Hi, we want our own robot vacuum and mop for the web shop. It's for people in flats and family homes with hard floors, a few rugs, pets and long hair, who want the floor swept, vacuumed and wiped in one go while they're out. It should map the rooms with the lights off, keep off the stairs and get over 10 mm door sills. Plan on 50,000 a year. We'd sell at about $190, so packed and ready it can't cost us more than $75.

It has to go under furniture with 110 mm of air, be no more than 390 mm across (bristles aside) and weigh no more than 3.6 kg with its battery. I need 90 minutes on a charge at normal power, at least 0.25 m/s, suction of 1,500 Pa or more at the source, and room for 400 ml of dust and 100 ml of water. No puddle while it's parked. It must charge on the dock we already buy: 24 V, 1 A, an infrared beacon, and two sprung contacts 82 mm apart that press up from below, 50 mm in from the robot's front edge.

Returns would eat the margin. Everything goes by parcel, so a boxed robot has to take an 80 cm drop, and the battery has to pass UN 38.3. Customers must be able to empty it and clear hair from the main brush without tools, and change the battery with a screwdriver. With the dust bin out, a child's finger mustn't reach the fan or anything hot.

## Design

**What the loads are**

I take 3.2 kg for the robot and 0.3 kg for a full bin and tank: 34 N. A caster in front takes 3 to 5 N and the wet cloth up to 3 N, so each drive wheel carries 13 to 16 N; I reckon with 14 N. Set down on one wheel, that wheel takes all 34 N. The other cases are hair, a 10 mm sill, bumps at full speed and a drop in the box.

**Round body, and what goes where**

| Choice | Taken | Weighed against it |
|---|---|---|
| Plan | round, 350 mm | D-shape at 390 mm: its corners lie 276 mm from the centre, so it needs 552 mm to turn |
| Mapping | laser scanner in a low turret | camera: blind under a dark bed |
| Emptying | bin lifts out under a lid | rear drawer: takes the wall where the fan must blow out |
| Mopping | fixed cloth, pumped water | spinning pads: more motors and gears, against the $75 |
| Battery | lithium-ion, 213 g | nickel-metal hydride of equal energy: two to three times as heavy |

The drive axle lies 3.4 mm behind the centre, so the robot turns almost within its own outline. Battery and scanner sit ahead of it, bin, fan and tank behind. I estimate the centre of mass 10 mm ahead of the axle when full, which would keep the caster down; the moments of the pieces' weights about the axle still have to be added up to show it. The deck is 85 mm high and the turret 100 mm, with a 9.5 mm slit for the laser.

**Wheels that follow the floor**

Each 63 mm wheel hangs on an arm that swings 30 degrees, which lets it drop 25 mm. The motor lies on the arm's pivot, inside the bearing sleeve, so its leads only twist. Three stages of 12:47 teeth give 60:1. At 90 rpm that is 0.063 × π × 1.5 = 0.30 m/s.

A spring pulls with 14 N on a horn 36 mm above the pivot: 14 × 36 / 51 = 9.9 N at the tyre. Fully dropped, the spring has shortened by 19 mm and leaves only part of that. A spring with more than 14 N at the tyre would lift the body, and the cloth off the floor.

| Axis | Needs | Has |
|---|---|---|
| Wheel, level floor | drag of about 4 N: 4 / 2 × 31.5 mm = 0.06 N m | 0.1 N m rated |
| Wheel, 10 mm sill from rest | 14 N × 23 mm = 0.32 N m | 0.3 N m peak |
| Side brush | bristle drag, to be tested | 0.04 N m, or 0.46 N at 87 mm |
| Roller | carpet drag, to be tested | 0.04 N m, or 2.1 N at the blade tips |

At 0.3 N m the last wheel gear takes 300 / 14.1 = 21 N. Over a 3.4 mm face at module 0.6, with a tooth factor of 0.3, that is about 35 MPa. Acetal yields at some 65 MPa, which covers a brief peak; fatigue of the teeth, in a warm case, still has to be worked out. The axle runs in two bronze bushes.

**Sweeping, and the way of the air**

Two side brushes reach 47 mm past the rim. In a room corner they still end 25 mm short, against 72 mm for the bare rim. They feed a roller with two rubber blades and two bristle rows, in a mouth 160 mm wide. The roller turns at 1,400 rpm through 5.7:1.

Air passes mouth, chimney, flap, bin, mesh, foam, HEPA filter and blower, and leaves at the rear. A bought 1,800 Pa brushless blower covers the 1,500 Pa. It is the only drive that has to spin at 18,000 rpm for hours, so wheels, side brushes and roller keep cheap brushed motors.

**Water that stays in**

A gravity drip would go on dripping on the dock. Here the tank is sealed, with six fine-pored wicks over the drip holes, and a small air pump in the dry body pushes the water out at 2.5 ml a minute. With the pump off, the wet wicks and the shut valve let no air in to replace it, which should hold it back. A valve in the filler plug stops water from reaching the pump.

**Walls, stairs and fingers**

The bumper floats 4 mm back and 2 mm sideways on two springs. Two switches face outward at 52 degrees, so a head-on hit works both and a side hit works one. Infrared sensors look down in front and at 62.5 degrees to each side. The front one sees an edge 34 mm before the trailing caster reaches it: 0.11 s at full speed.

Nothing looks down at the rear, where fan, tank and cloth take the room. So the controller lets the robot back only along the way it has just come, as the laser measures it, and at most 50 mm. A round body needs no more to turn away from a wall. If it stops for an edge within those 34 mm, the edge lies 154 - 34 = 120 mm ahead of the axle. One met aslant, between the front sensor and a side one, passes 120 × 0.86 = 103 mm from the axle's middle. The wheels stand 116 mm out, so at an edge the robot backs before it turns. It must back the full 50 mm there, which makes the 103 mm 103 + 50 × 0.86 = 146: another 50 mm backed aslant the wrong way after a turn can take a wheel √(50² + 116²) = 126 mm toward the edge. Once lifted or switched on, it has to go forward first. Off the dock it backs further, but only where it has driven in before; with the dock at a new place, the first run starts on the floor in front of it.

A grille over the blower leaves gaps of at most 5.3 mm. A wall that reaches 73 mm above the floor stands between the empty bin bay and the roller's motor.

**What each piece is made of**

At 50,000 a year, moulds pay for nearly every plastic piece. They ask for 0.5 to 1 degree of draft, even walls and rounded inside corners, and 3 degrees where mould halves shut on each other along an edge.

| Pieces | Material | Process |
|---|---|---|
| Chassis, top shell, bumper, tank, wheel hubs, most cases | ABS | injection moulding |
| Wheel arms, face plate | PC-ABS | injection moulding |
| Lid, bin, sensor windows | PC | injection moulding |
| Gears, caster cup, brush hubs | acetal | injection moulding |
| Tyres, brush arms | TPE | overmoulding |
| Caster roller | TPU | injection moulding |
| Roller blades; key pad and tank plug | natural rubber; silicone | compression moulding |
| Scraper | TPE | extruded, cut to length |
| Motor pinions | sintered steel | pressing and sintering |
| Axles | steel | cold heading, rolled knurls |
| Charging plates | nickel-plated brass | stamping |
| Guard wires, springs | stainless steel | bending, coiling |
| Seals, flap, filter layers, felt washers, cloth | EPDM, foam, felt, fabric | die cutting |
| Main, key and floor-sensor boards | FR4 | etching, soldering |

The wheels and side brushes share one motor size, one pinion and one compound gear: eight of those gears in each robot come from one mould. That serves the $75.

Motors, blower, scanner, pump, battery pack, switches, bearings, filter, bristles and screws are bought.

**Power and leads**

Four cells give 14.4 V × 3.0 Ah = 43.2 Wh. The main board lies flat over the battery. Leads share a kind of plug only where they share a pin-out, so a swapped plug does no harm. Wires to the rear pass between the left wheel cover and the bin. One silicone hose joins the pump to the tank's air port.

**Building and opening it**

Contacts, floor sensors and caster go into the chassis first, then side-brush drives, roller drive, wheel arms with covers and springs, fan and board. The top is built separately, plugged in while held above, and fixed with eight screws from below. Bumper, battery, roller, guard, brush hubs and tank follow.

The customer lifts out the bin by hand and frees the guard and roller with finger latches. The battery is behind a hatch with two screws. A worn wheel arm means taking off the top.

**Check against the brief**

| Target | Verdict |
|---|---|
| 110 mm gap | met: 100 mm at the turret |
| 390 mm across | met: 350 mm |
| 3.6 kg | met: 3.2 kg |
| 90 minutes | to be tested: 43.2 Wh / 25 W = 104 minutes; at 40 W on carpet, 65. Cells of 2.6 Ah cost less, but 37.4 Wh / 25 W = 90 minutes leaves no reserve |
| 0.25 m/s | met: 0.30 m/s |
| 1,500 Pa at the source | met at full suction: blower rated 1,800 Pa. The 90 minutes are reckoned with the fan at 9 W, not 20 W, so at less; if you want both at once, the battery has to grow |
| 400 ml of dust | met: about 500 ml ahead of and beside the filters |
| 100 ml of water | not sure: 12,500 mm² × 8.5 mm, less 4 ml for fittings, is 102 ml, but 0.2 mm of height lost in moulding or welding takes 2.5 ml. The tank's bulkhead has to move back into the dry part |
| No puddle | to be tested |
| 10 mm sills | missed from rest, for want of torque; with a run-up, to be tested; brush hubs, guard and tank, 3.5 to 5.6 mm off the floor, will scrape. The wheels need stronger motors, for well over 0.32 N m; guard and tank need sloped front edges, with the cloth's loose front edge fastened along the tank's. Gear teeth, the tank's 100 ml and the tread's hold on the sill's edge, where friction alone would have to reach 23 / 21.5 = 1.07, then have to be checked |
| Stairs | to be tested, also in reverse: nothing looks down at the rear, and only the controller's limits on backing keep the robot from going over a top step and falling on someone |
| Maps in the dark | met: the laser brings its own light |
| Dock | met: plates 82 mm apart, 50.5 mm in, with windows for the beacon; charging takes 16.8 V × 0.67 A = 11 W of the dock's 24 W |
| 80 cm drop | to be tested: the magnets hold lid and empty bin, about 0.28 kg, only up to some 10 g, so the carton, not drawn yet, needs a pad that presses on the lid |
| UN 38.3 | to be tested, by the pack's supplier |
| Emptying and hair without tools | met for bin and roller; a side brush has one screw |
| Battery by screwdriver | met |
| Fingers | to be tested with a child's probe |
| 50,000 a year | met by the processes chosen |
| $75 | not costed: parts, moulds, assembly and packing have to be priced before release; shared drives, brushed motors and the fixed cloth serve it |

Other trade-offs: at full flow the water lasts 41 minutes, so on a long run the controller pulses the pump: 27 seconds in each minute make the water last 90 minutes. The turret and the top 3 mm of the body have no bump switch, so a shelf edge between 82 and 100 mm high meets them unfelt. That stays open: the turret needs a switch of its own, or the controller has to notice by laser that the robot is stuck. The roller does not float, so deep rugs load its motor. Nor does the cloth lift, so it would wet rugs: either the customer marks them on the map and the robot keeps off, so that they need a run of their own without the tank, or the cloth needs a lift. That choice is yours.

The model that follows doesn't yet have the moved bulkhead or the changes for door sills. They hold up the release, because you asked for 100 ml and for sills. So does the test of backing near stairs, because a falling robot can hurt someone.

design.py (build123d, millimetres) builds the pieces and their assembly, and ends with product, the parts list, where each made piece names the folder of its shop programs. Its other words: bodies: what moves as one, the first standing still; joins: how the copies of a body hold; joints: a tree, each at 0 in the pose drawn; stops: copies that meet at the end of a range; couples: gears, screws, belts and cables; followers: pushed along until they touch; rolls: how it runs on the floor; springs: their two ends; cables: drawn only; order: each copy with the way it comes from, and how far; show: about six seconds of the product at work; along: threaded on before the wire is fixed; yearly: how many are made in a year; spec: the ratings, loads, sizes and flows of such a product; drives: what moves each axis; tools: tool points with their payload. Part 1 of 5:

FILE: design.py
"""Round robot vacuum and mop, 350 x 100 mm, standing on its wheels. The front is -y, its left side +x."""
import math
from functools import cache

from build123d import *


SIDES = (1, -1)  # left, right
DRAFT = 1
FINE_DRAFT, CASE_DRAFT, SHUT_DRAFT = 0.5, 0.75, 3  # ribs, bosses and bores; gear cases; edges along which the mould's halves shut on each other
WALL, THIN_WALL, RIB_T = 3, 2.5, 1.8
BLEND, SMALL_BLEND = 1.2, 0.8  # where walls meet in an inside corner: about half of a thick wall, and of a thin one
PLAY = 0.3  # between mouldings
SPRUE_MARK = 0.6  # room for what is left of a sprue
RAMP = 0.7  # rise of a barb that lets go under a firm pull: 55 degrees to the way out
SEAL_T, SQUEEZE = 4, 1.2  # soft closed-cell EPDM sponge; the bin's play takes 0.15 off the squeeze

# Screws for plastics: clearance hole, pilot hole, boss
BIG_HOLE, BIG_PILOT, BIG_BOSS = 3.2, 2.3, 6.4  # 2.9 mm
SMALL_HOLE, SMALL_PILOT, SMALL_BOSS = 2.5, 1.7, 5.2  # 2.2 mm
PIN_D, PIN_TIGHT, PIN_SLIP, PIN_FREE = 2, 1.982, 2.1, 2.2  # ISO 2338 pins, and their holes

# Body
R_BODY = 175
R_FLAT = 138  # the underside rises as a cone from here
R_FRONT = 160  # chassis wall behind the bumper
Z_FLOOR = 10
Z_CHINE = 24
Z_SPLIT = 30  # seam between chassis and top shell
Z_TOP, FACE_R, FACE_T, FACE_GATE_Y = 85, 162, 2.5, -53
Z_SEAT = Z_TOP - FACE_T
Z_DECK = Z_SEAT - WALL
BROW_R = 167.5  # top shell's edge, 5 mm inside the bumper
HEIGHT = 100
Y_FLANK = 8  # the rear body begins here
FLANK_SLOPE = 0.4
TOWERS = [(60.5, -128.5), (-60.5, -128.5), (153, -15), (-153, -15), (73, -42), (-69.5, -26), (112, 104), (-112, 104)]
TOWER_BORE, Z_TOWER = 7.2, 60
LABEL_W, LABEL_Y0, LABEL_Y1, LABEL_DEEP = 98, -48.5, -4, 0.6
RIBS_X, RIBS_Y, Z_RIBS = (-84, -28, 28, 84), (-42, -26, -8), 26
APRON_R, Z_APRON, BEACON_X, BEACON_W, Z_BEACON = 164.3, 38.5, 38, 20, 64  # wall behind the bumper
EMITTER_X, EMITTER_W = BEACON_X / 2, 8  # infrared emitters that find a wall before the bumper does
GATE_Y, GATE_D, SPRUE_D, Z_SPRUE = -24.5, 10, 3.2, 11.56

# Bumper
BUMPER_TRAVEL, BUMPER_FLOAT = 4, 2  # backward, and to either side
LIP_R, Z_LIP = 167.3, 27.7
STRIP_R0, STRIP_R1, STRIP_T, STRIP_RIM = 164.5, 172.4, 2, 3
Z_STRIP = Z_LIP - PLAY - STRIP_T
STRIP_SCREW_R = 168.9
STRIP_SCREWS = [side * a for a in (10.2, 26.8, 46, 65.3, 83.6) for side in SIDES]  # degrees from straight ahead
STRIP_RIBS, STRIP_RIB_STEP, STRIP_RIB_ASIDE = 27, 6.8, 1.2  # a rib that would meet a screw stands so many degrees aside
NOTCH_HALF = 3.6  # degrees
GUIDE_X, GUIDE_Y, GUIDE_BEVEL = 160.9, -29, 0.6  # forward stop, and the ramp that centres the bumper
Z_SHELF, SHELF_T, SHELF_R = Z_SPLIT + PLAY, 2.2, 165
BAND_T, Z_BAND = 2.8, 82
WINDOW_HALF, WINDOW_Z0, WINDOW_Z1, WINDOW_LAP, WINDOW_FLANGE = 120, 46, 68, 2.5, 1.4
RETURN_X, RETURN_Y, RETURN_Z, RETURN_L, RETURN_D, RETURN_WIRE = 48, -140, 33.7, 18, 6, 0.45  # return springs
BUMP_ANGLE, BUMP_R, BUMP_Z, BUMP_PAD_W, BUMP_STOP = 52, 156, 40, 22, 6  # bumper switches, facing outward; their pads stop so far from their pins
BUMP_STROKE = BUMPER_TRAVEL * math.cos(math.radians(BUMP_ANGLE))

# Lever microswitch, 13 x 6
SWITCH_L, SWITCH_H, SWITCH_T, SWITCH_PITCH, SWITCH_FOOT = 12.8, 6.5, 5.8, 6.5, 1.5
LEVER_HINGE, LEVER_L, LEVER_W, LEVER_LIFT, LEVER_SWING = (-5.4, 5.3), 10.8, 3.2, 12.5, 10.5
LEVER_TIP, LEVER_PRESSED = 5.2, 6.1
SWITCH_SCREW = 9.3  # beside the switch, which its washer holds down on two pins

# Front of the underside
CASTER_Y, CASTER_WELL_R, Z_CASTER_ROOF, Z_CASTER_BOSS = -122.8, 21.3, 29.5, 41.3
CASTER_R, CASTER_TRAIL, CASTER_TURN, CASTER_STEM = 20.3, 7, -36, 7
BARREL_D, BARREL_END_D, BARREL_L, BARREL_PIN_L = 26, 17, 19.6, 36
PLATE_X, PLATE_Y, PLATE_W, PLATE_L, PLATE_T = 41, -124.5, 21.5, 16, 0.4
PLATE_TAB_W, PLATE_TAB_FOLD, Z_PLATE_PAD = 5, 3, 9
Z_NOSE, Z_NOSE_TIP, NOSE_RAMP = 8.8, 18, 30  # the pad round the caster is ramped, and lifts it over a sill
CLIFFS = [(0, 150.2), (62.5, 153.3), (-62.5, 153.3)]  # degrees from straight ahead, radius
Z_CLIFF, CLIFF_BAFFLE = 15.5, 1.4
CLIFF_L, CLIFF_W, CLIFF_H, CLIFF_FLANGE, CLIFF_SCREWS, CLIFF_BOARD_T = 19.6, 5.8, 7.8, 1.2, 26, 0.8
CLIFF_BOARD_L, CLIFF_BOARD_W = 32.6, 6.6
HATCH_HALF, HATCH_Y0, HATCH_Y1, HATCH_EAR_HALF, HATCH_EAR_Y, HATCH_T = 68.7, -103, -60, 31.5, -111, 2.2
HATCH_SCREWS = [(25.2, -105), (-25.2, -105)]
HATCH_TAB_X, HATCH_TAB_W, Z_HATCH_HEAD, Z_HATCH_CUP = 40, 10, 12, 13.4
BAY_HALF, BAY_Y0, BAY_Y1, Z_BAY = 67.6, -100, -61.3, 35.5
BAY_Y = (BAY_Y0 + BAY_Y1) / 2
PACK_L, PACK_W, PACK_H, PACK_LEAD_X = 134, 37.6, 20, -56  # four cells of 18.4 x 65.2 with tabs, paper and sleeve

# Gears, module 0.6
MODULE, PRESSURE_ANGLE, SHIFT, BACKLASH = 0.6, 20, 0.3, 0.07
PINION_TEETH, WHEEL_TEETH = 12, 47
STAGE = WHEEL_TEETH / PINION_TEETH
CENTRES = MODULE * (PINION_TEETH + WHEEL_TEETH) / 2
CASE_FLOOR, CASE_WALL, CASE_DEEP, CASE_R = 1.8, 1.6, 14.2, 16.6
CASE_T = CASE_DEEP + CASE_FLOOR
GEAR_FACE, GEAR_L, OUTPUT_FACE, GEAR_GRIP = 3, 7.3, 3.4, 5.5
PINION_L, PINION_PLAY = 3.8, 0.03
AT_PINION, AT_FIRST, AT_SECOND, AT_OUTPUT = 2.2, 2.8, 6.4, 10.3  # from the motor's face
MOTOR_D, MOTOR_L, MOTOR_SHAFT, MOTOR_BOSS, MOTOR_SCREWS = 24.4, 30.8, 2, 6.4, 17  # size 370

# Drive wheels
TYRE_D, TYRE_W, TREAD_DEEP, TREAD_BLOCKS, HUB_D = 63, 18, 1.2, 26, 54
TRACK = 232
PIVOT_Y, PIVOT_Z, ARM_X, ARM_L, ARM_SWING = -47.5, 35, 126, 51, 30  # drawn at ride height; the arm drops 25 mm
ARM_TILT = math.degrees(math.asin((TYRE_D / 2 - PIVOT_Z) / ARM_L))
ARM_ARCH = math.degrees(math.acos((ARM_L - CENTRES) / 2 / CENTRES))
ARM_END_R, SLEEVE_R, SLEEVE_L, TRUNNION_D = 12.3, 14, 24, 6
ARM_RIB_D, ARM_RIB_TURN = 4.5, -75  # skid across the arm, under the axle
HORN_R, HORN_LEAN, HORN_W, HORN_T, HOOK_D = 37, 14, 9, 3, 4.4
AXLE_D, AXLE_END_D, AXLE_L, AXLE_END_L, AXLE_AT = 3.96, 3.6, 34, 8, -16
BUSH_D, BUSH_BORE, LONG_BUSH, SHORT_BUSH = 8, 4, 8, 4  # sintered bushes 4 x 8
OPENING = [(105.5, -37), (125, -37), (125, -45.5), (146, -45.5), (146, 22), (130, 22), (130, 37.5), (105.5, 37.5)]
WELL_X0, WELL_X1, WELL_Y0, WELL_Y1, WELL_WALL, Z_HOOD = 103, 147.7, -66, 40, 2, 59.2
HOOD_SCREWS = [(98.5, -20), (116, -70.5), (126, 44.5)]
SPRING_X, SPRING_Y, SPRING_D, SPRING_WIRE = 132.8, 35, 7, 0.9

# Side brushes
BRUSH_X, BRUSH_Y, BRUSH_R = 98, -93.5, 87
BRUSH_TURN = {1: 11, -1: 178}
DOME_R, DOME_WELL_R, Z_DOME, Z_DOME_WELL = 25, 14, 8.2, 11.5
BRUSH_HUB_R, Z_HUB, Z_HUB_SEAT, Z_HUB_TOP, HUB_TUBE_D = 12.8, 3.5, 5.7, 10, 12
STAR_T, STAR_W, SLEEVE_FROM, SLEEVE_TO = 2, 5.6, 20, 29
SQUARE, Z_SQUARE, BRUSH_SHAFT_D, BRUSH_NECK_D = 5, 7, 7.8, 11.6
Z_BRUSH_CASE, BRUSH_CASE_TURN, EAR_T = 36, 130, 2.4
BRUSH_EARS = [(-17, 12), (-17, -12), (CENTRES + 21, 0)]

# Main roller and guard
ROLLER_Y, ROLLER_Z = 35, 18.5
BRISTLE_R, BLADE_R = ROLLER_Z + 0.3, ROLLER_Z + 0.2  # both are drawn unbent, into the floor that they sweep; the tyres' give adds 0.2
CORE_L, CORE_R, CORE_RIB_R, CORE_BORE, FLANGE_R, FLANGE_T = 154, 8.6, 10.4, 13.4, 11, 2
RIB_FLAT, RIB_SPREAD, FOOT_T, FOOT_LAP = 3.2, 33, 0.8, 0.6  # a row's foot straddles its rib, down this share of each flank
ROW_L, TWIST, BLADE_T, BLADE_TURN = 151, 0.9, 1.4, -30  # twist in degrees a mm
WIRE_X, WIRE_D, WIRE_Z, WIRE_Y0, WIRE_Y1, WIRE_BEND = 26.5, 1.2, 5.2, 12.2, 52.2, 1.8
WIRE_FOOT, WIRE_FOLD = 2.5, 0.8  # its ends are bent over inside the guard
TUNNEL_R, TUNNEL_HALF, NECK_R, DRIVE_X, IDLE_X = 20.3, 80.5, 11.5, -88, 92.5
BULGE_R, BULGE_X = 15, -104.8
FORK_X, FORK_T, FORK_R, Z_FORK = -85, 2.2, 6, 12.7  # it passes the roller's drive end and bars its cap
CHIMNEY_HALF, CHIMNEY_Y0, CHIMNEY_WALL, Z_CHIMNEY = 50, 42.5, 3.2, 43.4
GUARD_X0, GUARD_X1, GUARD_Y0, GUARD_Y1, GUARD_T = DRIVE_X, 93, 8, 71, 2.2
MOUTH_HALF, MOUTH_Y0, MOUTH_Y1, ARCH_R, ARCH_END = 80, 14, 53, 13.2, 89
GUARD_SCREWS = [(x, 62.5) for x in (-68, -22.6, 22.6, 68)]
LATCH_X, LATCH_ROOM, LATCH_W, LATCH_ROOT, LATCH_SLOT, Z_LATCH = 46.5, 26, 12, 6, 4.8, 17.5
FRONT_LATCH_X, FRONT_LATCH_L, FRONT_BARB, REAR_BARB = 61, 15, 1, 1.2
SCRAPER_T, Z_CLAMP, Z_CLAMP_HEAD = 1.2, 5.6, 8.4
CAP_X, CAP_L = 80.3, 6.7
ROLLER_TEETH = (52, 26, 34)  # first wheel, its pinion, output
DRIVE_LEAN, DRIVE_DEEP, DRIVE_GAP = 70, 12.2, 0.4
DRIVE_SCREWS, Z_DRIVE_FOOT = [(-94.4, 1.5), (-94.4, 52.5)], 33
BIG_MOTOR_D, BIG_MOTOR_L, BIG_MOTOR_SHAFT, BIG_MOTOR_BOSS, BIG_MOTOR_SCREWS = 27.7, 37.8, 2.3, 10, 16  # size 385

# Bin, filter and fan
BIN_HALF, BIN_Y0, BIN_STEP_Y, BIN_Y1, BIN_WALL = 86, 38.8, 59.5, 129, 2.2
Z_BIN, Z_BIN_STEP, Z_BIN_RIM, Z_BIN_LUG, BIN_LUG, BIN_LATCH_Y = 21, 46.2, 74, 64, 1.6, 90
BIN_LATCH_W, BIN_BARB, BIN_SEAL_T, Z_BIN_EDGE, MAGNET = 11, 0.8, 2, 72.65, (BIN_HALF - 6, 67, 32.5)
THUMB_TAB, SCOOP_W, SCOOP_DEEP = 9, 24, 7  # each latch of the bin's lid ends in a tab, over a scoop for the finger
Z_BAY_WALL, BAY_WALL_Y = 52, 46  # top of the chassis' bay walls, front of the top shell's
PARTITION_X0, PARTITION_T, PARTITION_LEAD, Z_PARTITION = -85, 2, 4, 73  # front wall of the bay: it keeps fingers and dust from the roller's motor and the boards
GUSSETS_X, GUSSET_L = (-28, 28, 76), 14
INLET_HALF, INLET_Y0, INLET_Y1 = 48, 45, 55
FILTER_W, FILTER_H, FILTER_T, FOAM_T, MESH_T, FILTER_Y = 102, 48, 10, 3, 0.5, 123.55
MESH_W = 96
OUTLET_HALF, OUTLET_Z0, OUTLET_Z1 = 47, 28, 66
FAN_Z, FAN_R, FAN_Y, FAN_T, FAN_INLET, FAN_EARS = 50, 28.3, 138.4, 15.5, 30, 34
DUCT_Y, DUCT_HALF, DUCT_FOOT_X, Z_DUCT_FOOT, Z_DUCT_TOP = 137, 56, 63, 30, 76.5
GRILLE_BARS, GRILLE_STEP, GRILLE_BAR_W = 4, 6, 1.4  # they keep fingers from the impeller
DUCT_DEEP = DUCT_Y - BIN_Y1 - SEAL_T + SQUEEZE
VENTS, VENT_STEP, VENT_W, VENT_H = 13, 8, 4, 26

# Tank and cloth
RECESS = [(200, 46), (200, 200), (-200, 200), (-200, 46), (-116.5, 46), (-116.5, 66), (-114, 69), (-114, 73.5), (114, 73.5), (114, 69), (116.5, 66), (116.5, 46)]
Z_RECESS = 18
TANK_R, TANK_Y, TANK_WALL, TANK_BULKHEAD_Y, Z_MOP, Z_TANK = 167, 73.7, 2, 123, 4, 16.5
TANK_EAR = (130, 65)
TANK_HOOK_X, TANK_HOOK_Y, REAR_HOOK_Y, TANK_HOOK_W, TANK_BARB = 120, 92, 158, 8.8, 0.8
TANK_HOOK_L = Z_RECESS + WALL - Z_MOP - TANK_WALL - RAMP * PLAY / 2
FILLER, FILLER_D = (102, 86), 12
PLUG_T, PLUG_TAB_L, TETHER, TETHER_D = 1.1, 22, (93, TANK_BULKHEAD_Y + 6), 3.5  # the plug's pull tab, and the stud of its strap
VALVE_D, VALVE_L = 3, 5  # duckbill valve in the plug
DRIP_HOLES, DRIP_STEP, DRIP_Y, DRIP_D = 6, 44, 81, 1
DRIPS = [((k - (DRIP_HOLES - 1) / 2) * DRIP_STEP, DRIP_Y) for k in range(DRIP_HOLES)]
WICK_D, WICK_L, Z_WICK = 4, 5, 4.9  # one over each drip hole; together they pass 2.5 ml a minute at the pump's 0.05 bar
CLOTH_R, CLOTH_CENTRE, CLOTH_Y, CLOTH_T, Z_CLOTH, BINDING_W = 168, 2.3, 72.4, 3, -0.2, 3.5  # the pile is drawn free, into the floor that it is pressed on
TAPES, TAPE_L, TAPE_W = [(-95, 97), (0, 97), (95, 97), (-45, 140), (45, 140)], 44, 16
PUMP_TURN, PUMP_OFF, PUMP_EARS, Z_PUMP = -36, 34, 28, 26

# Top and boards
LID_HALF, LID_R, HINGE_Y, KNUCKLE_R, LID_OPEN = 96, FACE_R - 0.1, 34, 5, 100
OPENING_HALF, OPENING_Y1, OPENING_CORNER, OPENING_BEVEL = 92, 129.5, 10, 1.5  # under the lid; it leads the bin in
LID_PIN_D, LID_PIN_L, LID_EAR_T, LID_BRACE_X = 4.6, 5, 3.2, 88.8
LID_MAGNETS, Z_CATCH = [(side * 64, 138) for side in SIDES], 80.4  # two pairs of 7 N
NOTCH_W, NOTCH_Y, Z_NOTCH = 32, 156.5, 73  # for a finger under the lid's edge
HINGE_Z = Z_TOP - KNUCKLE_R
LID_STOP_Y = HINGE_Y - KNUCKLE_R * math.tan(math.radians(LID_OPEN / 2))
TURRET_Y, TURRET_R, TURRET_RIM, TURRET_HOLE, PILLAR_R, SCANNER_EAR_R, Z_SCANNER_EAR = -108, 40.5, 5.5, 61, 36, 39, 73  # in front, where its weight holds the caster down
PILLAR_D = 7
KEY_X, KEY_Y, KEY_D, KEY_SCREWS, Z_KEY_BOARD, BOARD_T = 12, -30, 15, 58, 75, 1.6
SPEAKER, SPEAKER_D, SPEAKER_H = (124, 62), 28, 5
PANEL_X, PANEL_Y, Z_ROCKER, Z_JACK = 169.4, 20, 65, 46  # sunk, so that a wall cannot rub the switch off
PANEL_T, PANEL_W = 1.95, 14
SADDLES = [(108, -15, 0), (122, 18, 90)]  # they keep the wires to switch and jack off the wheel spring
Z_BOARD = 50
BOARD_OUTLINE = [(70, -121), (70, -50), (-70, -50), (-70, -121), (-46, -121), (-46, -143), (46, -143), (46, -121)]
BOARD_SCREWS = [(side * x, y) for x, y in ((52, -66), (52, -96), (14, -133)) for side in SIDES]
REED = (92.4, 65, 30)
CONNECTORS = {  # JST: pitch, length beyond the pitches, width, height, height with the plug
    "VH": (3.96, 0, 8.5, 11, 17), "XH": (2.5, 2.4, 5.8, 7, 9.8), "EH": (2.5, 2.5, 3.8, 6, 8.1), "PH": (2, 1.9, 4.5, 6, 8), "ZH": (1.5, 1.5, 3.5, 4.5, 5.6), "SH": (1, 2, 2.9, 4.3, 5.5),
}
SOCKET_KINDS = {  # series and poles: leads share a kind only where they share a pin-out, so no swap does harm
    "Battery": ("VH", 3), "Roller": ("XH", 2), "Fan": ("XH", 4), "Charger": ("EH", 2), "Two-pole": ("PH", 2), "Three-pole": ("PH", 3), "Four-pole": ("PH", 4), "Six-pole": ("PH", 6),
    "Signal": ("ZH", 2), "Pump": ("ZH", 3), "Key lead": ("ZH", 4), "Speaker": ("SH", 2), "Cliff": ("SH", 3), "Key": ("SH", 4),
}
REAR_ROW, SIDE_ROW = -54.5, 65.5
SOCKETS = {  # on the main board: kind, place, turn
    "roller": ("Roller", (-46, REAR_ROW), 0), "scanner": ("Four-pole", (-24, -70), 0), "keys": ("Key lead", (22, -70), 0),
    "speaker": ("Speaker", (29, REAR_ROW), 0), "bin switch": ("Signal", (36.5, REAR_ROW), 0), "fan": ("Fan", (47, REAR_ROW), 0), "pump": ("Pump", (58, REAR_ROW), 0),
    "main switch": ("Signal", (SIDE_ROW, -55.5), 90), "jack": ("Charger", (SIDE_ROW, -64), 90), "dock": ("Charger", (55, -116), 0), "front cliff": ("Three-pole", (-12, -123), 0),
    **{f"{hand} {name}": (kind, (side * x, y), turn) for hand, side in zip(("left", "right"), SIDES) for name, kind, x, y, turn in (
        ("wheel", "Six-pole", SIDE_ROW, -76, 90), ("drop", "Signal", SIDE_ROW, -88, 90), ("cliff", "Three-pole", SIDE_ROW, -97, 90), ("brush", "Two-pole", SIDE_ROW, -106, 90), ("bumper", "Signal", 26, -138, 0))},
}
KEY_SOCKET_Y = 7
PACK_SOCKET_X, PACK_PIN_X, PACK_PIN_D = 8, 12.5, 1.7  # under the main board, where the hatch reaches it


# ---------------------------------------------------------------- features that many pieces share

def lean(height, draft=DRAFT):
    return abs(height) * math.tan(math.radians(draft))


def polar(radius, angle, centre=(0, 0)):
    return centre[0] + radius * math.cos(math.radians(angle)), centre[1] + radius * math.sin(math.radians(angle))


def ahead(radius, angle):
    """A place so many degrees from straight ahead."""
    return polar(radius, angle - 90)


def sided(points, side):
    return [(side * x, y) for x, y in points][::side]


def outline(corners, radius=0):
    with BuildSketch() as sketch:
        Polygon(*corners, align=None)
        if radius:
            fillet(sketch.vertices(), radius)
    return sketch.face()


def rect(x0, x1, y0, y1, radius=0):
    x0, x1 = sorted((x0, x1))
    return outline([(x0, y0), (x1, y0), (x1, y1), (x0, y1)], radius)


def oblong(length, width, radius=0):
    return rect(-length / 2, length / 2, -width / 2, width / 2, radius)


def obround(length, width):
    with BuildSketch() as sketch:
        SlotOverall(length, width)
    return sketch.face()


def belt(circles, grow=0):
    """The outline of a band drawn round circles (x, y, r), listed counter-clockwise."""
    circles = [((x, y), r + grow) for x, y, r in circles]
    pairs = list(zip(circles, circles[1:] + circles[:1]))
    ways = [math.degrees(math.atan2(b[1] - a[1], b[0] - a[0]) - math.acos((ra - rb) / math.dist(a, b))) for (a, ra), (b, rb) in pairs]
    with BuildSketch() as sketch:
        with BuildLine():
            for ((a, ra), (b, rb)), way, onward in zip(pairs, ways, ways[1:] + ways[:1]):
                Line(polar(ra, way, a), polar(rb, way, b))
                CenterArc(b, rb, way, (onward - way) % 360)
        make_face()
    return sketch.face()


def grown(face, by):
    return Face(face.outer_wire().offset_2d(by, kind=Kind.INTERSECTION)) if by else face


def prism(face, z0, z1, draft=0):
    """The face drawn from z0 to z1; with draft it narrows toward z1, with negative draft it widens."""
    solid = Solid.extrude(Pos(0, 0, z0) * face, (0, 0, z1 - z0))
    if not draft:
        return solid
    walls = [f for f in solid.faces() if abs(f.normal_at().Z) < 0.5]
    return solid.draft(walls, Plane((0, 0, z0), z_dir=(0, 0, z1 - z0)), draft)


def block(x0, x1, y0, y1, z0, z1, draft=0):
    return prism(rect(x0, x1, y0, y1), z0, z1, draft)


def peg(d, z0, z1, at=(0, 0), draft=0):
    """A boss or a hole, d across at z0; with draft it narrows toward z1."""
    base = Plane((*at, z0), x_dir=(1, 0, 0), z_dir=(0, 0, z1 - z0))
    return Solid.make_cone(d / 2, d / 2 - lean(z1 - z0, draft), abs(z1 - z0), base) if draft else Solid.make_cylinder(d / 2, abs(z1 - z0), base)


def boss(d, tip, root, at):
    """A drafted boss that is d across at its tip."""
    return peg(d + 2 * lean(tip - root, FINE_DRAFT), root, tip, at, FINE_DRAFT)


def pilot(d, mouth, floor, at=(0, 0)):
    """A drafted hole that is d across where the screw grips."""
    return peg(d + 0.06, mouth, floor, at, FINE_DRAFT)


def seat(d, mouth, floor, at=(0, 0)):
    """The bore of a press fit: straight at its floor, with a drafted lead-in."""
    straight = floor + math.copysign(2.6, mouth - floor)
    return peg(d, straight, floor, at) + peg(d + 0.02 + 2 * lean(mouth - straight, CASE_DRAFT), mouth, straight, at, CASE_DRAFT)


def turned(profile, at=(0, 0)):
    """A profile of (r, z) turned about z."""
    return Pos(*at) * Solid.revolve(Plane.XZ * outline(profile), 360, Axis.Z)


def across(face, x0, x1):
    """A side view (y, z) drawn along x."""
    return Solid.extrude(Plane.YZ.offset(x0) * face, (x1 - x0, 0, 0))


def lengthwise(face, y0, y1):
    """A front view (x, z) drawn along y."""
    return Solid.extrude(Plane.XZ.offset(-y0) * face, (0, y1 - y0, 0))


def rod(d, x0, x1, y, z):
    return Solid.make_cylinder(d / 2, abs(x1 - x0), Plane((min(x0, x1), y, z), x_dir=(0, 1, 0), z_dir=(1, 0, 0)))


def rounded_end(solid, radius, end=-1):
    """The solid with the edges of its top rounded, or with end 0 those of its bottom."""
    return solid.fillet(radius, solid.faces().sort_by(Axis.Z)[end].edges())


def corner_edges(solid, inside=True, longer=0):
    """The edges in which the solid's faces meet at an inside corner, or else at an outside one."""
    meeting, found = {}, ShapeList()
    for face in solid.faces():
        for edge in face.edges().filter_by(lambda edge: edge.length > longer):
            meeting.setdefault(edge, []).append(face)
    for edge, faces in meeting.items():
        at = edge.position_at(0.5)
        a, b = faces[0].normal_at(at), faces[-1].normal_at(at)
        if a.get_angle(b) > 30 and solid.is_inside(at + (a - b) * 0.02) == inside:
            found.append(edge)
    return found


def rounded_over(solid, radius):
    """The solid with all its outside corners rounded, but those of its bottom."""
    solid = solid.solid()
    return solid.fillet(radius, [edge for edge in corner_edges(solid, inside=False) if edge.center().Z > solid.bounding_box().min.Z + 0.1])


def rooted(solid, floor, way=1):
    """Ribs or a boss, with a blend round the root where they rise from the floor (or, with way -1, hang from it)."""
    slab = block(-R_BODY, R_BODY, -R_BODY, R_BODY, floor, floor - way * 2 * WALL)
    joined = (slab + solid).solid()
    return joined.fillet(SMALL_BLEND, corner_edges(joined).filter_by_position(Axis.Z, floor - 0.01, floor + 0.01)) - slab


def snap_arm(length, width, thick, barb, ramp=0):
    """A tapered arm that rises from z = 0 behind x = 0; its barb points to +x and begins at z = length."""
    tip = length + barb * ramp
    side_view = outline([(-thick - 0.2, 0), (-0.16, 0), (0, length), (barb, tip), (barb, tip + 0.5), (-0.2, tip + 2.6), (0.1 - thick, tip + 2.6)])
    return Solid.extrude(Plane.XZ.offset(-width / 2) * side_view, (0, -width, 0)) & block(-5, 5, -width / 2, width / 2, 0, tip + 3, SHUT_DRAFT)


def snap_window(length, width, through, barb, ramp=0):
    """The room for the steel that forms the barb of a snap arm."""
    reach, half = barb + PLAY, width / 2 + lean(through, SHUT_DRAFT)
    tip = length + reach * ramp
    side_view = outline([(-0.16, -through), (reach + lean(tip + through, SHUT_DRAFT), -through), (reach, tip), (0, length), (-0.16, 0)])
    return lengthwise(side_view, -width, width) & block(-5, 5, -half, half, -through, length + 3, SHUT_DRAFT)


def gear_face(teeth, shift=0):
    """Involute teeth; one of them points along x."""
    pressure, pitch = math.radians(PRESSURE_ANGLE), MODULE * teeth / 2
    base, tip, root = pitch * math.cos(pressure), pitch + MODULE * (1 + shift), pitch - MODULE * (1.25 - shift)
    involute = lambda angle: math.tan(angle) - angle
    half = lambda r: math.degrees((math.pi / 2 + 2 * shift * math.tan(pressure) - BACKLASH / MODULE) / teeth + involute(pressure) - involute(math.acos(min(base / r, 1))))
    foot, step = max(base, root), 360 / teeth
    edges = []
    for turn in (k * step for k in range(teeth)):
        rise, fall = ([polar(r, turn + way * half(r)) for r in (foot, (foot + tip) / 2, tip)] for way in (-1, 1))
        gap = [polar(root, turn + half(root)), polar(root, turn + step - half(root))]
        gap = [fall[0], *gap, polar(foot, turn + step - half(foot))] if foot > root else gap
        edges += [Edge.make_three_point_arc(*rise), Edge.make_line(rise[2], fall[2]), Edge.make_three_point_arc(*fall[::-1])]
        edges += [Edge.make_line(a, b) for a, b in zip(gap, gap[1:])]
    return Face(Wire(edges))


def bearing_of(a, b):
    return math.degrees(math.atan2(b[1] - a[1], b[0] - a[0]))


def meshed(axes, stages, output_turn):
    """How far each gear of a train stands turned, from motor to output, for its teeth to mesh."""
    turns = [output_turn]
    for driver, driven, (small, large) in reversed(list(zip(axes, axes[1:], stages))):
        way = bearing_of(driven, driver)
        turns.insert(0, way + 180 + (way - turns[0]) * large / small + 180 / small)
    return turns


# ---------------------------------------------------------------- places

ARM_AXES = [(0, 0), polar(CENTRES, ARM_TILT + ARM_ARCH), polar(CENTRES, ARM_TILT, polar(CENTRES, ARM_TILT + ARM_ARCH)), polar(ARM_L, ARM_TILT)]
ARM_RIB = polar(CASE_R - 0.5, ARM_RIB_TURN, ARM_AXES[3])
ARM_SCREWS = [(-8.4, -2.5), (25, -12.8), (49.3, 15)]
HORN_TIP = polar(HORN_R, 90 + HORN_LEAN)
WHEEL_Y = PIVOT_Y + ARM_AXES[3][0]
Z_SPRING = PIVOT_Z + HORN_TIP[1]
BRUSH_AXES = [(CENTRES, 0), (0, 0), (CENTRES, 0), (0, 0)]
DRIVE_CENTRES = MODULE * (ROLLER_TEETH[1] + ROLLER_TEETH[2]) / 2, MODULE * (PINION_TEETH + ROLLER_TEETH[0]) / 2
DRIVE_AXES = [polar(sum(DRIVE_CENTRES), DRIVE_LEAN), polar(DRIVE_CENTRES[0], DRIVE_LEAN), (0, 0)]
DRIVE_CIRCLES = [(0, 0, 12.7), (*DRIVE_AXES[1], 18.1), (*DRIVE_AXES[0], 12.6), (*DRIVE_AXES[1], 18.1)]
DRIVE_LOBES = [polar(side * 18, DRIVE_LEAN + 90, polar(31, DRIVE_LEAN)) for side in SIDES]

ARM_AT = {side: Plane((side * ARM_X, PIVOT_Y, PIVOT_Z), x_dir=(0, 1, 0), z_dir=(side, 0, 0)).location for side in SIDES}
BRUSH_CASE_WAY = {1: -BRUSH_CASE_TURN, -1: BRUSH_CASE_TURN - 180}
BRUSH_CASE_AT = {side: Pos(side * BRUSH_X, BRUSH_Y, Z_BRUSH_CASE) * Rot(0, 0, BRUSH_CASE_WAY[side]) * Rot(180, 0, 0) for side in SIDES}
DRIVE_AT = Plane((DRIVE_X - DRIVE_GAP, ROLLER_Y, ROLLER_Z), x_dir=(0, -1, 0), z_dir=(-1, 0, 0)).location
CLIFF_AT = [Pos(*ahead(radius, angle), Z_CLIFF) * Rot(0, 0, angle) for angle, radius in CLIFFS]
CLIFF_HALVES = [place * Rot(0, 0, turn) for place in CLIFF_AT for turn in (0, 180)]
BUMP_AT = {side: Rot(0, 0, side * BUMP_ANGLE) * Pos(0, -BUMP_R) for side in SIDES}
PUMP_AT = Pos(*polar(PUMP_OFF, PUMP_TURN, FILLER), Z_PUMP) * Rot(0, 0, PUMP_TURN)
PANEL_AT = [Plane((PANEL_X, PANEL_Y, z), x_dir=(0, 0, 1), z_dir=(1, 0, 0)).location for z in (Z_ROCKER, Z_JACK)]
TURRET_PILLARS = [polar(PILLAR_R, a, (0, TURRET_Y)) for a in (90, 210, 330)]
SCANNER_EARS = [polar(SCANNER_EAR_R, a) for a in (50, 130, 270)]
REAR_LATCHES = [Pos(side * (LATCH_X + LATCH_W / 2), GUARD_Y1 - PLAY, Z_FLOOR) * Rot(0, 0, 90) for side in SIDES]
FRONT_LATCHES = [Pos(side * FRONT_LATCH_X, GUARD_Y0 + PLAY, Z_FLOOR + GUARD_T) * Rot(0, 0, -90) for side in SIDES]
TANK_HOOKS = [Pos(x, y, Z_MOP + TANK_WALL) * Rot(0, 0, turn) for x, y, turn in ((TANK_HOOK_X, TANK_HOOK_Y, 0), (-TANK_HOOK_X, TANK_HOOK_Y, 180), (0, REAR_HOOK_Y, 90))]
DUCT_LIP = Pos(0, Z_BIN_RIM, DUCT_DEEP) * Rot(-FINE_DRAFT, 0, 0) * Pos(0, -Z_BIN_RIM)  # it leans as the bin's back does
BIN_LATCHES = [Pos(side * (BIN_HALF + BIN_LUG + 0.15), BIN_LATCH_Y, Z_BIN_RIM) * Rot(0, 0, 90 + side * 90) * Rot(180, 0, 0) for side in SIDES]


def point(place, x=0, y=0, z=0):
    return tuple(round(v, 4) for v in (place * Pos(x, y, z)).position)


def horn_edge(z):
    """Where the rear edge of the dropped arm's horn crosses the height z."""
    tilt = math.radians(ARM_SWING - HORN_LEAN)
    return PIVOT_Y + (z - PIVOT_Z) * math.tan(tilt) + HORN_W / 2 / math.cos(tilt)


DROP_X, DROP_Y = ARM_X + HORN_T / 2 + LEVER_TIP, horn_edge(Z_HOOD + (SWITCH_T + LEVER_W) / 2) + LEVER_PRESSED


# ---------------------------------------------------------------- chassis

def bumper_room(inset, z0, z1, draft=DRAFT):
    """All that lies ahead of the rear body's slanted ends."""
    y = lambda x: Y_FLANK + (x - R_BODY) * FLANK_SLOPE + inset * math.hypot(1, FLANK_SLOPE) + lean(Z_SPLIT - z0, draft)
    return prism(outline([(-200, -200), (200, -200), (200, y(200)), (0, y(0)), (-200, y(200))]), z0, z1, draft)


def dome(inset):
    """The mound round a side brush."""
    with BuildPart() as mound:
        with BuildSketch(Plane.XZ) as section:
            with BuildLine():
                crest, foot = (DOME_WELL_R + 2.8, Z_DOME + inset), (DOME_R - inset, Z_FLOOR + 0.4 + inset * 1.2)
                Polyline(foot, (DOME_R + 1 - inset, Z_CHINE), (0, Z_CHINE), (0, Z_DOME_WELL + inset), (DOME_WELL_R + inset * 0.8, Z_DOME_WELL + inset), (DOME_WELL_R + 0.2 + inset * 0.8, Z_DOME + inset), crest)
                TangentArc(crest, foot, tangent=(1, 0))
            make_face()
            if not inset:
                fillet(section.vertices().sort_by_distance((DOME_WELL_R, Z_DOME_WELL))[0], SMALL_BLEND)
        revolve(axis=Axis.Z)
    return mound.part


@cache
def tub(inset, top):
    """The chassis' outer body, or the room so far inside it."""
    cone = math.atan2(Z_CHINE - Z_FLOOR, R_BODY - R_FLAT)
    chine = Z_CHINE + inset * (1 - math.sin(cone)) / math.cos(cone)
    rim = lambda radius, z: (radius - inset + (z - Z_SPLIT) * lean(1), z)
    front = R_FRONT + inset * (1 - THIN_WALL / WALL)
    flat, corner = Vector(R_FLAT - inset * math.tan(cone / 2), Z_FLOOR + inset), Vector(rim(R_BODY, chine))
    with BuildPart() as body:
        with BuildSketch(Plane.XZ) as section:
            Polygon((0, flat.Y), flat, corner, rim(R_BODY, top), (0, top), align=None)
            if inset == WALL:
                fillet(section.vertices().sort_by_distance(corner)[0], BLEND)
        revolve(axis=Axis.Z)
        if inset == WALL:  # blend at the foot of the front wall
            with BuildSketch(Plane.XZ, mode=Mode.PRIVATE) as blend:
                Polygon(flat, corner, rim(R_BODY, top), (flat.X, top), align=None)
                Polygon(rim(front, 0), rim(front, top), (0, top), (0, 0), align=None, mode=Mode.INTERSECT)
                foot = blend.vertices().sort_by(Axis.Y)[1]
                fillet(foot, BLEND)
            band = turned([(foot.X - 2, foot.Y - 2), (foot.X + 1, foot.Y - 2), (foot.X + 1, foot.Y + 2), (foot.X - 2, foot.Y + 2)])
            add((band - Solid.revolve(blend.sketch.face(), 360, Axis.Z)) & bumper_room(inset, 0, top + 1), mode=Mode.SUBTRACT)
        with Locations(*[(side * BRUSH_X, BRUSH_Y) for side in SIDES]):
            add(peg(2 * DOME_WELL_R + 5.5, 0, Z_CHINE - 5), mode=Mode.SUBTRACT)
            add(dome(inset))
        with Locations(*[(side * PLATE_X, PLATE_Y) for side in SIDES]):  # frames of the charging plates
            add(prism(oblong(PLATE_W + 7.4 - 2 * inset, PLATE_L + 7 - 2 * inset, 3.6 - inset), Z_CHINE, Z_PLATE_PAD + inset, DRAFT))
        nose = belt([(0, CASTER_Y, CASTER_WELL_R + 2.6), (-9, -165, 3.6), (9, -165, 3.6)], -inset)  # pad round caster and front window
        tip = (-R_FRONT, Z_NOSE_TIP + inset / math.cos(math.radians(NOSE_RAMP)))
        under_ramp = outline([polar(-20, -NOSE_RAMP, tip), (-R_BODY, 0), polar(30, -NOSE_RAMP, tip)])
        add(prism(nose, Z_CHINE, Z_NOSE + inset, DRAFT) - across(under_ramp, -30, 30))
        add(bumper_room(inset, 0, top + 1) - turned([(0, -1), rim(front, -1), rim(front, top + 2), (0, top + 2)]), mode=Mode.SUBTRACT)
    return body.part


def tunnel(radius, x0, x1):
    """A vault over the roller's axis, open below."""
    vault = belt([(ROLLER_Y, ROLLER_Z, radius), (ROLLER_Y, ROLLER_Z - 40, radius + lean(40))])
    return across(vault, x0 - 1, x1 + 1) & block(x0 - lean(ROLLER_Z), x1 + lean(ROLLER_Z), -50, 120, 0, 50, DRAFT)


def hatch_outline(grow):
    half = [(HATCH_EAR_HALF, HATCH_EAR_Y), (HATCH_EAR_HALF, HATCH_Y0), (HATCH_HALF, HATCH_Y0), (HATCH_HALF, HATCH_Y1)]
    return grown(outline(half + sided(half, -1), 2.8), grow)


def pockets(grow):
    """What is sunk into the underside; grown by a wall, what stands over it inside."""
    top, thin = Z_FLOOR + GUARD_T + grow, min(grow, THIN_WALL)
    deep = [
        prism(outline(RECESS, 1.6) if not grow else grown(outline(RECESS), grow), Z_FLOOR - 2, Z_RECESS + grow, DRAFT),
        prism(rect(-BAY_HALF - grow, BAY_HALF + grow, BAY_Y0 - grow, BAY_Y1 + grow, 1.6 + grow), Z_FLOOR + 1, Z_BAY + grow, FINE_DRAFT),
        peg(2 * (CASTER_WELL_R + thin), Z_FLOOR - 2, Z_CASTER_ROOF + grow, (0, CASTER_Y), FINE_DRAFT),
        tunnel(TUNNEL_R + thin, -TUNNEL_HALF - thin, TUNNEL_HALF + thin),
    ]
    return [
        *[rounded_over(pocket, BLEND + thin) for pocket in deep],
        prism(hatch_outline(grow), 0, Z_FLOOR + HATCH_T + grow),
        prism(rect(GUARD_X0 - grow, GUARD_X1 + grow, GUARD_Y0 - grow, GUARD_Y1 + grow, 3 + grow), 0, top),
        tunnel(NECK_R + thin, DRIVE_X - thin / 5, IDLE_X + thin),
        block(TUNNEL_HALF - 1, IDLE_X + thin - 0.3, ROLLER_Y - 2.3 - thin, ROLLER_Y + 2.3 + thin, ROLLER_Z, ROLLER_Z + NECK_R + 2 + thin, FINE_DRAFT),  # keyway of the roller's cap
        *[peg(TOWER_BORE + 1.4 * thin, Z_FLOOR - 1, Z_TOWER - WALL + grow, at, FINE_DRAFT) for at in TOWERS],
    ]


def chimney(grow):
    return prism(rect(-CHIMNEY_HALF - grow, CHIMNEY_HALF + grow, CHIMNEY_Y0 - grow, ROLLER_Y + TUNNEL_R - 0.1 + grow, 2 + grow), Z_FLOOR + WALL, Z_CHIMNEY, FINE_DRAFT)


def drive_trough():
    """The seat of the roller's gear case, inside the bulge. It is open to the roller's neck."""
    seat = belt([(ROLLER_Y - x, ROLLER_Z + y, r + PLAY) for x, y, r in DRIVE_CIRCLES[:2]])
    low = ROLLER_Z - DRIVE_CIRCLES[0][2] - PLAY
    front_view = outline([(BULGE_X + 2, 0), (DRIVE_X - lean(low, SHUT_DRAFT), 0), (DRIVE_X + lean(Z_TOP - low, SHUT_DRAFT), Z_TOP), (BULGE_X + 2, Z_TOP)])
    return across(seat, BULGE_X, 0) & lengthwise(front_view, -R_BODY, R_BODY)


def hatch_slots():
    low, top = Z_FLOOR + HATCH_T + PLAY, Z_BAY + 5
    side_view = outline([(BAY_Y1 - 1, low), (HATCH_Y1 + 3.4, low), (HATCH_Y1 + 3.9, top), (BAY_Y1 - 3, top)])
    return [across(side_view, x - HATCH_TAB_W, x + HATCH_TAB_W) & block(x - HATCH_TAB_W / 2 - 0.65, x + HATCH_TAB_W / 2 + 0.65, BAY_Y, 0, low - 1, top + 1, -SHUT_DRAFT) for x in (HATCH_TAB_X, -HATCH_TAB_X)]


def latch_slots():
    front = [place * block(-3.2, 0.15, -LATCH_W / 2 - 0.6, LATCH_W / 2 + 0.6, 0, FRONT_LATCH_L + 4, -FINE_DRAFT) for place in FRONT_LATCHES]
    ends = LATCH_X - LATCH_ROOM / 2 - LATCH_ROOT - 0.6, LATCH_X + LATCH_W + 0.6
    return front + [block(side * ends[0], side * ends[1], GUARD_Y1 - LATCH_SLOT - 0.5, GUARD_Y1, Z_FLOOR + GUARD_T, Z_BIN + 3, -FINE_DRAFT) for side in SIDES]


def hook_slots():
    return [place * block(-3.2, 0.12, 0.2 - TANK_HOOK_W / 2, TANK_HOOK_W / 2 - 0.2, 10, 20, -FINE_DRAFT) for place in TANK_HOOKS]


def cliff_half(length, width, start):
    """One end of a cliff window's outline."""
    with BuildSketch() as half:
        SlotOverall(length, width)
        add(rect(start, length, -width, width), mode=Mode.INTERSECT)
    return half.face()


def cliff_pocket():
    return cliff_half(CLIFF_L + PLAY, CLIFF_W + PLAY, CLIFF_BAFFLE / 2)


def cliff_pockets():
    return [place * prism(cliff_pocket(), CLIFF_H, 0, FINE_DRAFT) for place in CLIFF_HALVES]


def roller_fork():
    """A rib across the drive-side bed, so that the roller goes in one way round only."""
    rib = block(FORK_X, FORK_X + FORK_T, 0, GUARD_Y1, ROLLER_Z + NECK_R + 1, Z_FORK, FINE_DRAFT) & tunnel(NECK_R + 1, DRIVE_X, 0)
    return rib - tunnel(FORK_R, DRIVE_X, 0)


def partition():
    """The front wall of the bin's bay, with its gussets. It stands on the roller's tunnel, and its top leads the bin in."""
    back, root, lead = BIN_Y0 - PLAY, ROLLER_Z + NECK_R, Z_PARTITION - PARTITION_LEAD
    middle = back - PARTITION_T / 2
    gusset = outline([(middle - GUSSET_L, root), (middle, root), (middle, lead)])
    with BuildPart() as wall:
        add(block(PARTITION_X0, OPENING_HALF, back - PARTITION_T, back, root, Z_PARTITION, FINE_DRAFT))
        add(across(outline([(back, lead), (back, Z_PARTITION), (middle, Z_PARTITION)]), -R_BODY, R_BODY), mode=Mode.SUBTRACT)
        with Locations(*[(x, 0) for x in GUSSETS_X]):
            add(across(gusset, -RIB_T, RIB_T) & block(-PARTITION_T / 2, PARTITION_T / 2, 0, BIN_Y0, root, Z_PARTITION, FINE_DRAFT))
    return wall.part


def switch_pins(x, y, z):
    return [peg(1.85, z - 1, z + SWITCH_T - 0.6, (x + way * SWITCH_PITCH / 2, y)) for way in SIDES]


def wheel_well(side):
    """The walls round a wheel and its arm, with the lower halves of the arm's bearings."""
    x0, x1 = side * WELL_X0, side * WELL_X1
    with BuildPart() as well:
        add(block(x0, x0 + side * 2.3, WELL_Y0, WELL_Y1, Z_FLOOR, PIVOT_Z, FINE_DRAFT))
        add(block(x0, side * ARM_X, WELL_Y0, WELL_Y0 + 2.3, Z_FLOOR, PIVOT_Z, FINE_DRAFT))
        add(block(x0, x1 + side * 0.7, WELL_Y1 - 2.3, WELL_Y1, Z_FLOOR, PIVOT_Z, FINE_DRAFT))
        add(block(x1 - side * 1.6, x1 + side * 0.7, PIVOT_Y, WELL_Y1, Z_FLOOR, PIVOT_Z, FINE_DRAFT))
        add(block(x1 - side * 1.6, x1 + side * 1.9, PIVOT_Y - 5.5, PIVOT_Y + 5.5, Z_FLOOR, PIVOT_Z, FINE_DRAFT))
        for x, y in HOOD_SCREWS:  # webs tie the cover's bosses to the walls
            root = min(max(x, WELL_X0 + 1), WELL_X1), min(max(y, WELL_Y0 + 1), WELL_Y1 - 1)
            add(Pos(side * x, y) * Rot(0, 0, bearing_of((side * x, y), (side * root[0], root[1]))) * block(1.6, math.dist((x, y), root), -1.9, 1.9, Z_FLOOR, PIVOT_Z - 0.5, FINE_DRAFT))
        add(pivot_seats(side), mode=Mode.SUBTRACT)
    return well.part


def pivot_seats(side):
    return [rod(2 * SLEEVE_R + PLAY, side * (WELL_X0 - 2), side * (WELL_X0 + 4), PIVOT_Y, PIVOT_Z), rod(TRUNNION_D + 0.2, side * (WELL_X1 - 4), side * (WELL_X1 + 4), PIVOT_Y, PIVOT_Z)]

def chassis_bosses():
    """Screw bosses inside the chassis: place, top, foot of the pilot hole, and whether the screw is the large one."""
    return [
        *[(at, PIVOT_Z, 16, True) for side in SIDES for at in sided(HOOD_SCREWS, side)],
        *[(point(BRUSH_CASE_AT[side], *ear)[:2], Z_BRUSH_CASE - CASE_FLOOR - EAR_T, 19, True) for side in SIDES for ear in BRUSH_EARS],
        *[(at, Z_DRIVE_FOOT, 16, True) for at in DRIVE_SCREWS],
        *[((side * DUCT_FOOT_X, DUCT_Y - 4), Z_DUCT_FOOT, Z_RECESS + THIN_WALL, True) for side in SIDES],
        *[(at, Z_BOARD, Z_BAY + WALL, True) for at in BOARD_SCREWS],
        *[(point(PUMP_AT, 0, side * PUMP_EARS / 2)[:2], Z_PUMP, 20, False) for side in SIDES],
        *[(point(place, side * CLIFF_SCREWS / 2)[:2], place.position.Z + CLIFF_H, place.position.Z + CLIFF_H - 5, False) for place in CLIFF_AT for side in SIDES],
        ((REED[0], REED[1] - 9), REED[2], 18, False),
    ]


def bumper_lip():
    with BuildPart() as lip:
        with BuildSketch(Plane.XY.offset(Z_LIP)):
            Circle(LIP_R)
            add(rect(-200, 200, -6, 200), mode=Mode.SUBTRACT)
            for angle in STRIP_SCREWS[:-2]:  # notches for the bumper's bosses
                Polygon((0, 0), ahead(200, angle - NOTCH_HALF), ahead(200, angle + NOTCH_HALF), align=None, mode=Mode.SUBTRACT)
            foot, ramp = GUIDE_X + GUIDE_BEVEL - 0.2, GUIDE_BEVEL + BUMPER_FLOAT + PLAY
            add([outline(sided([(foot, GUIDE_Y), (200, GUIDE_Y), (200, -9), (foot - ramp, -9), (foot - ramp, GUIDE_Y + ramp)], side)) for side in SIDES], mode=Mode.SUBTRACT)
            Circle(R_FRONT - 1, mode=Mode.SUBTRACT)
        extrude(amount=Z_SPLIT - Z_CHINE, both=True)
        with BuildSketch(Plane.XZ) as section:
            root = (R_FRONT - 0.1, Z_LIP)
            Polygon((R_FRONT - 0.9, Z_SPLIT), (R_FRONT - 0.9, Z_CHINE), (R_FRONT - 0.4, Z_CHINE), root, (R_BODY, Z_LIP), (R_BODY, Z_SPLIT), align=None)
            fillet(section.vertices().sort_by_distance(root)[0], SMALL_BLEND)
        revolve(axis=Axis.Z, mode=Mode.INTERSECT)
    return lip.part
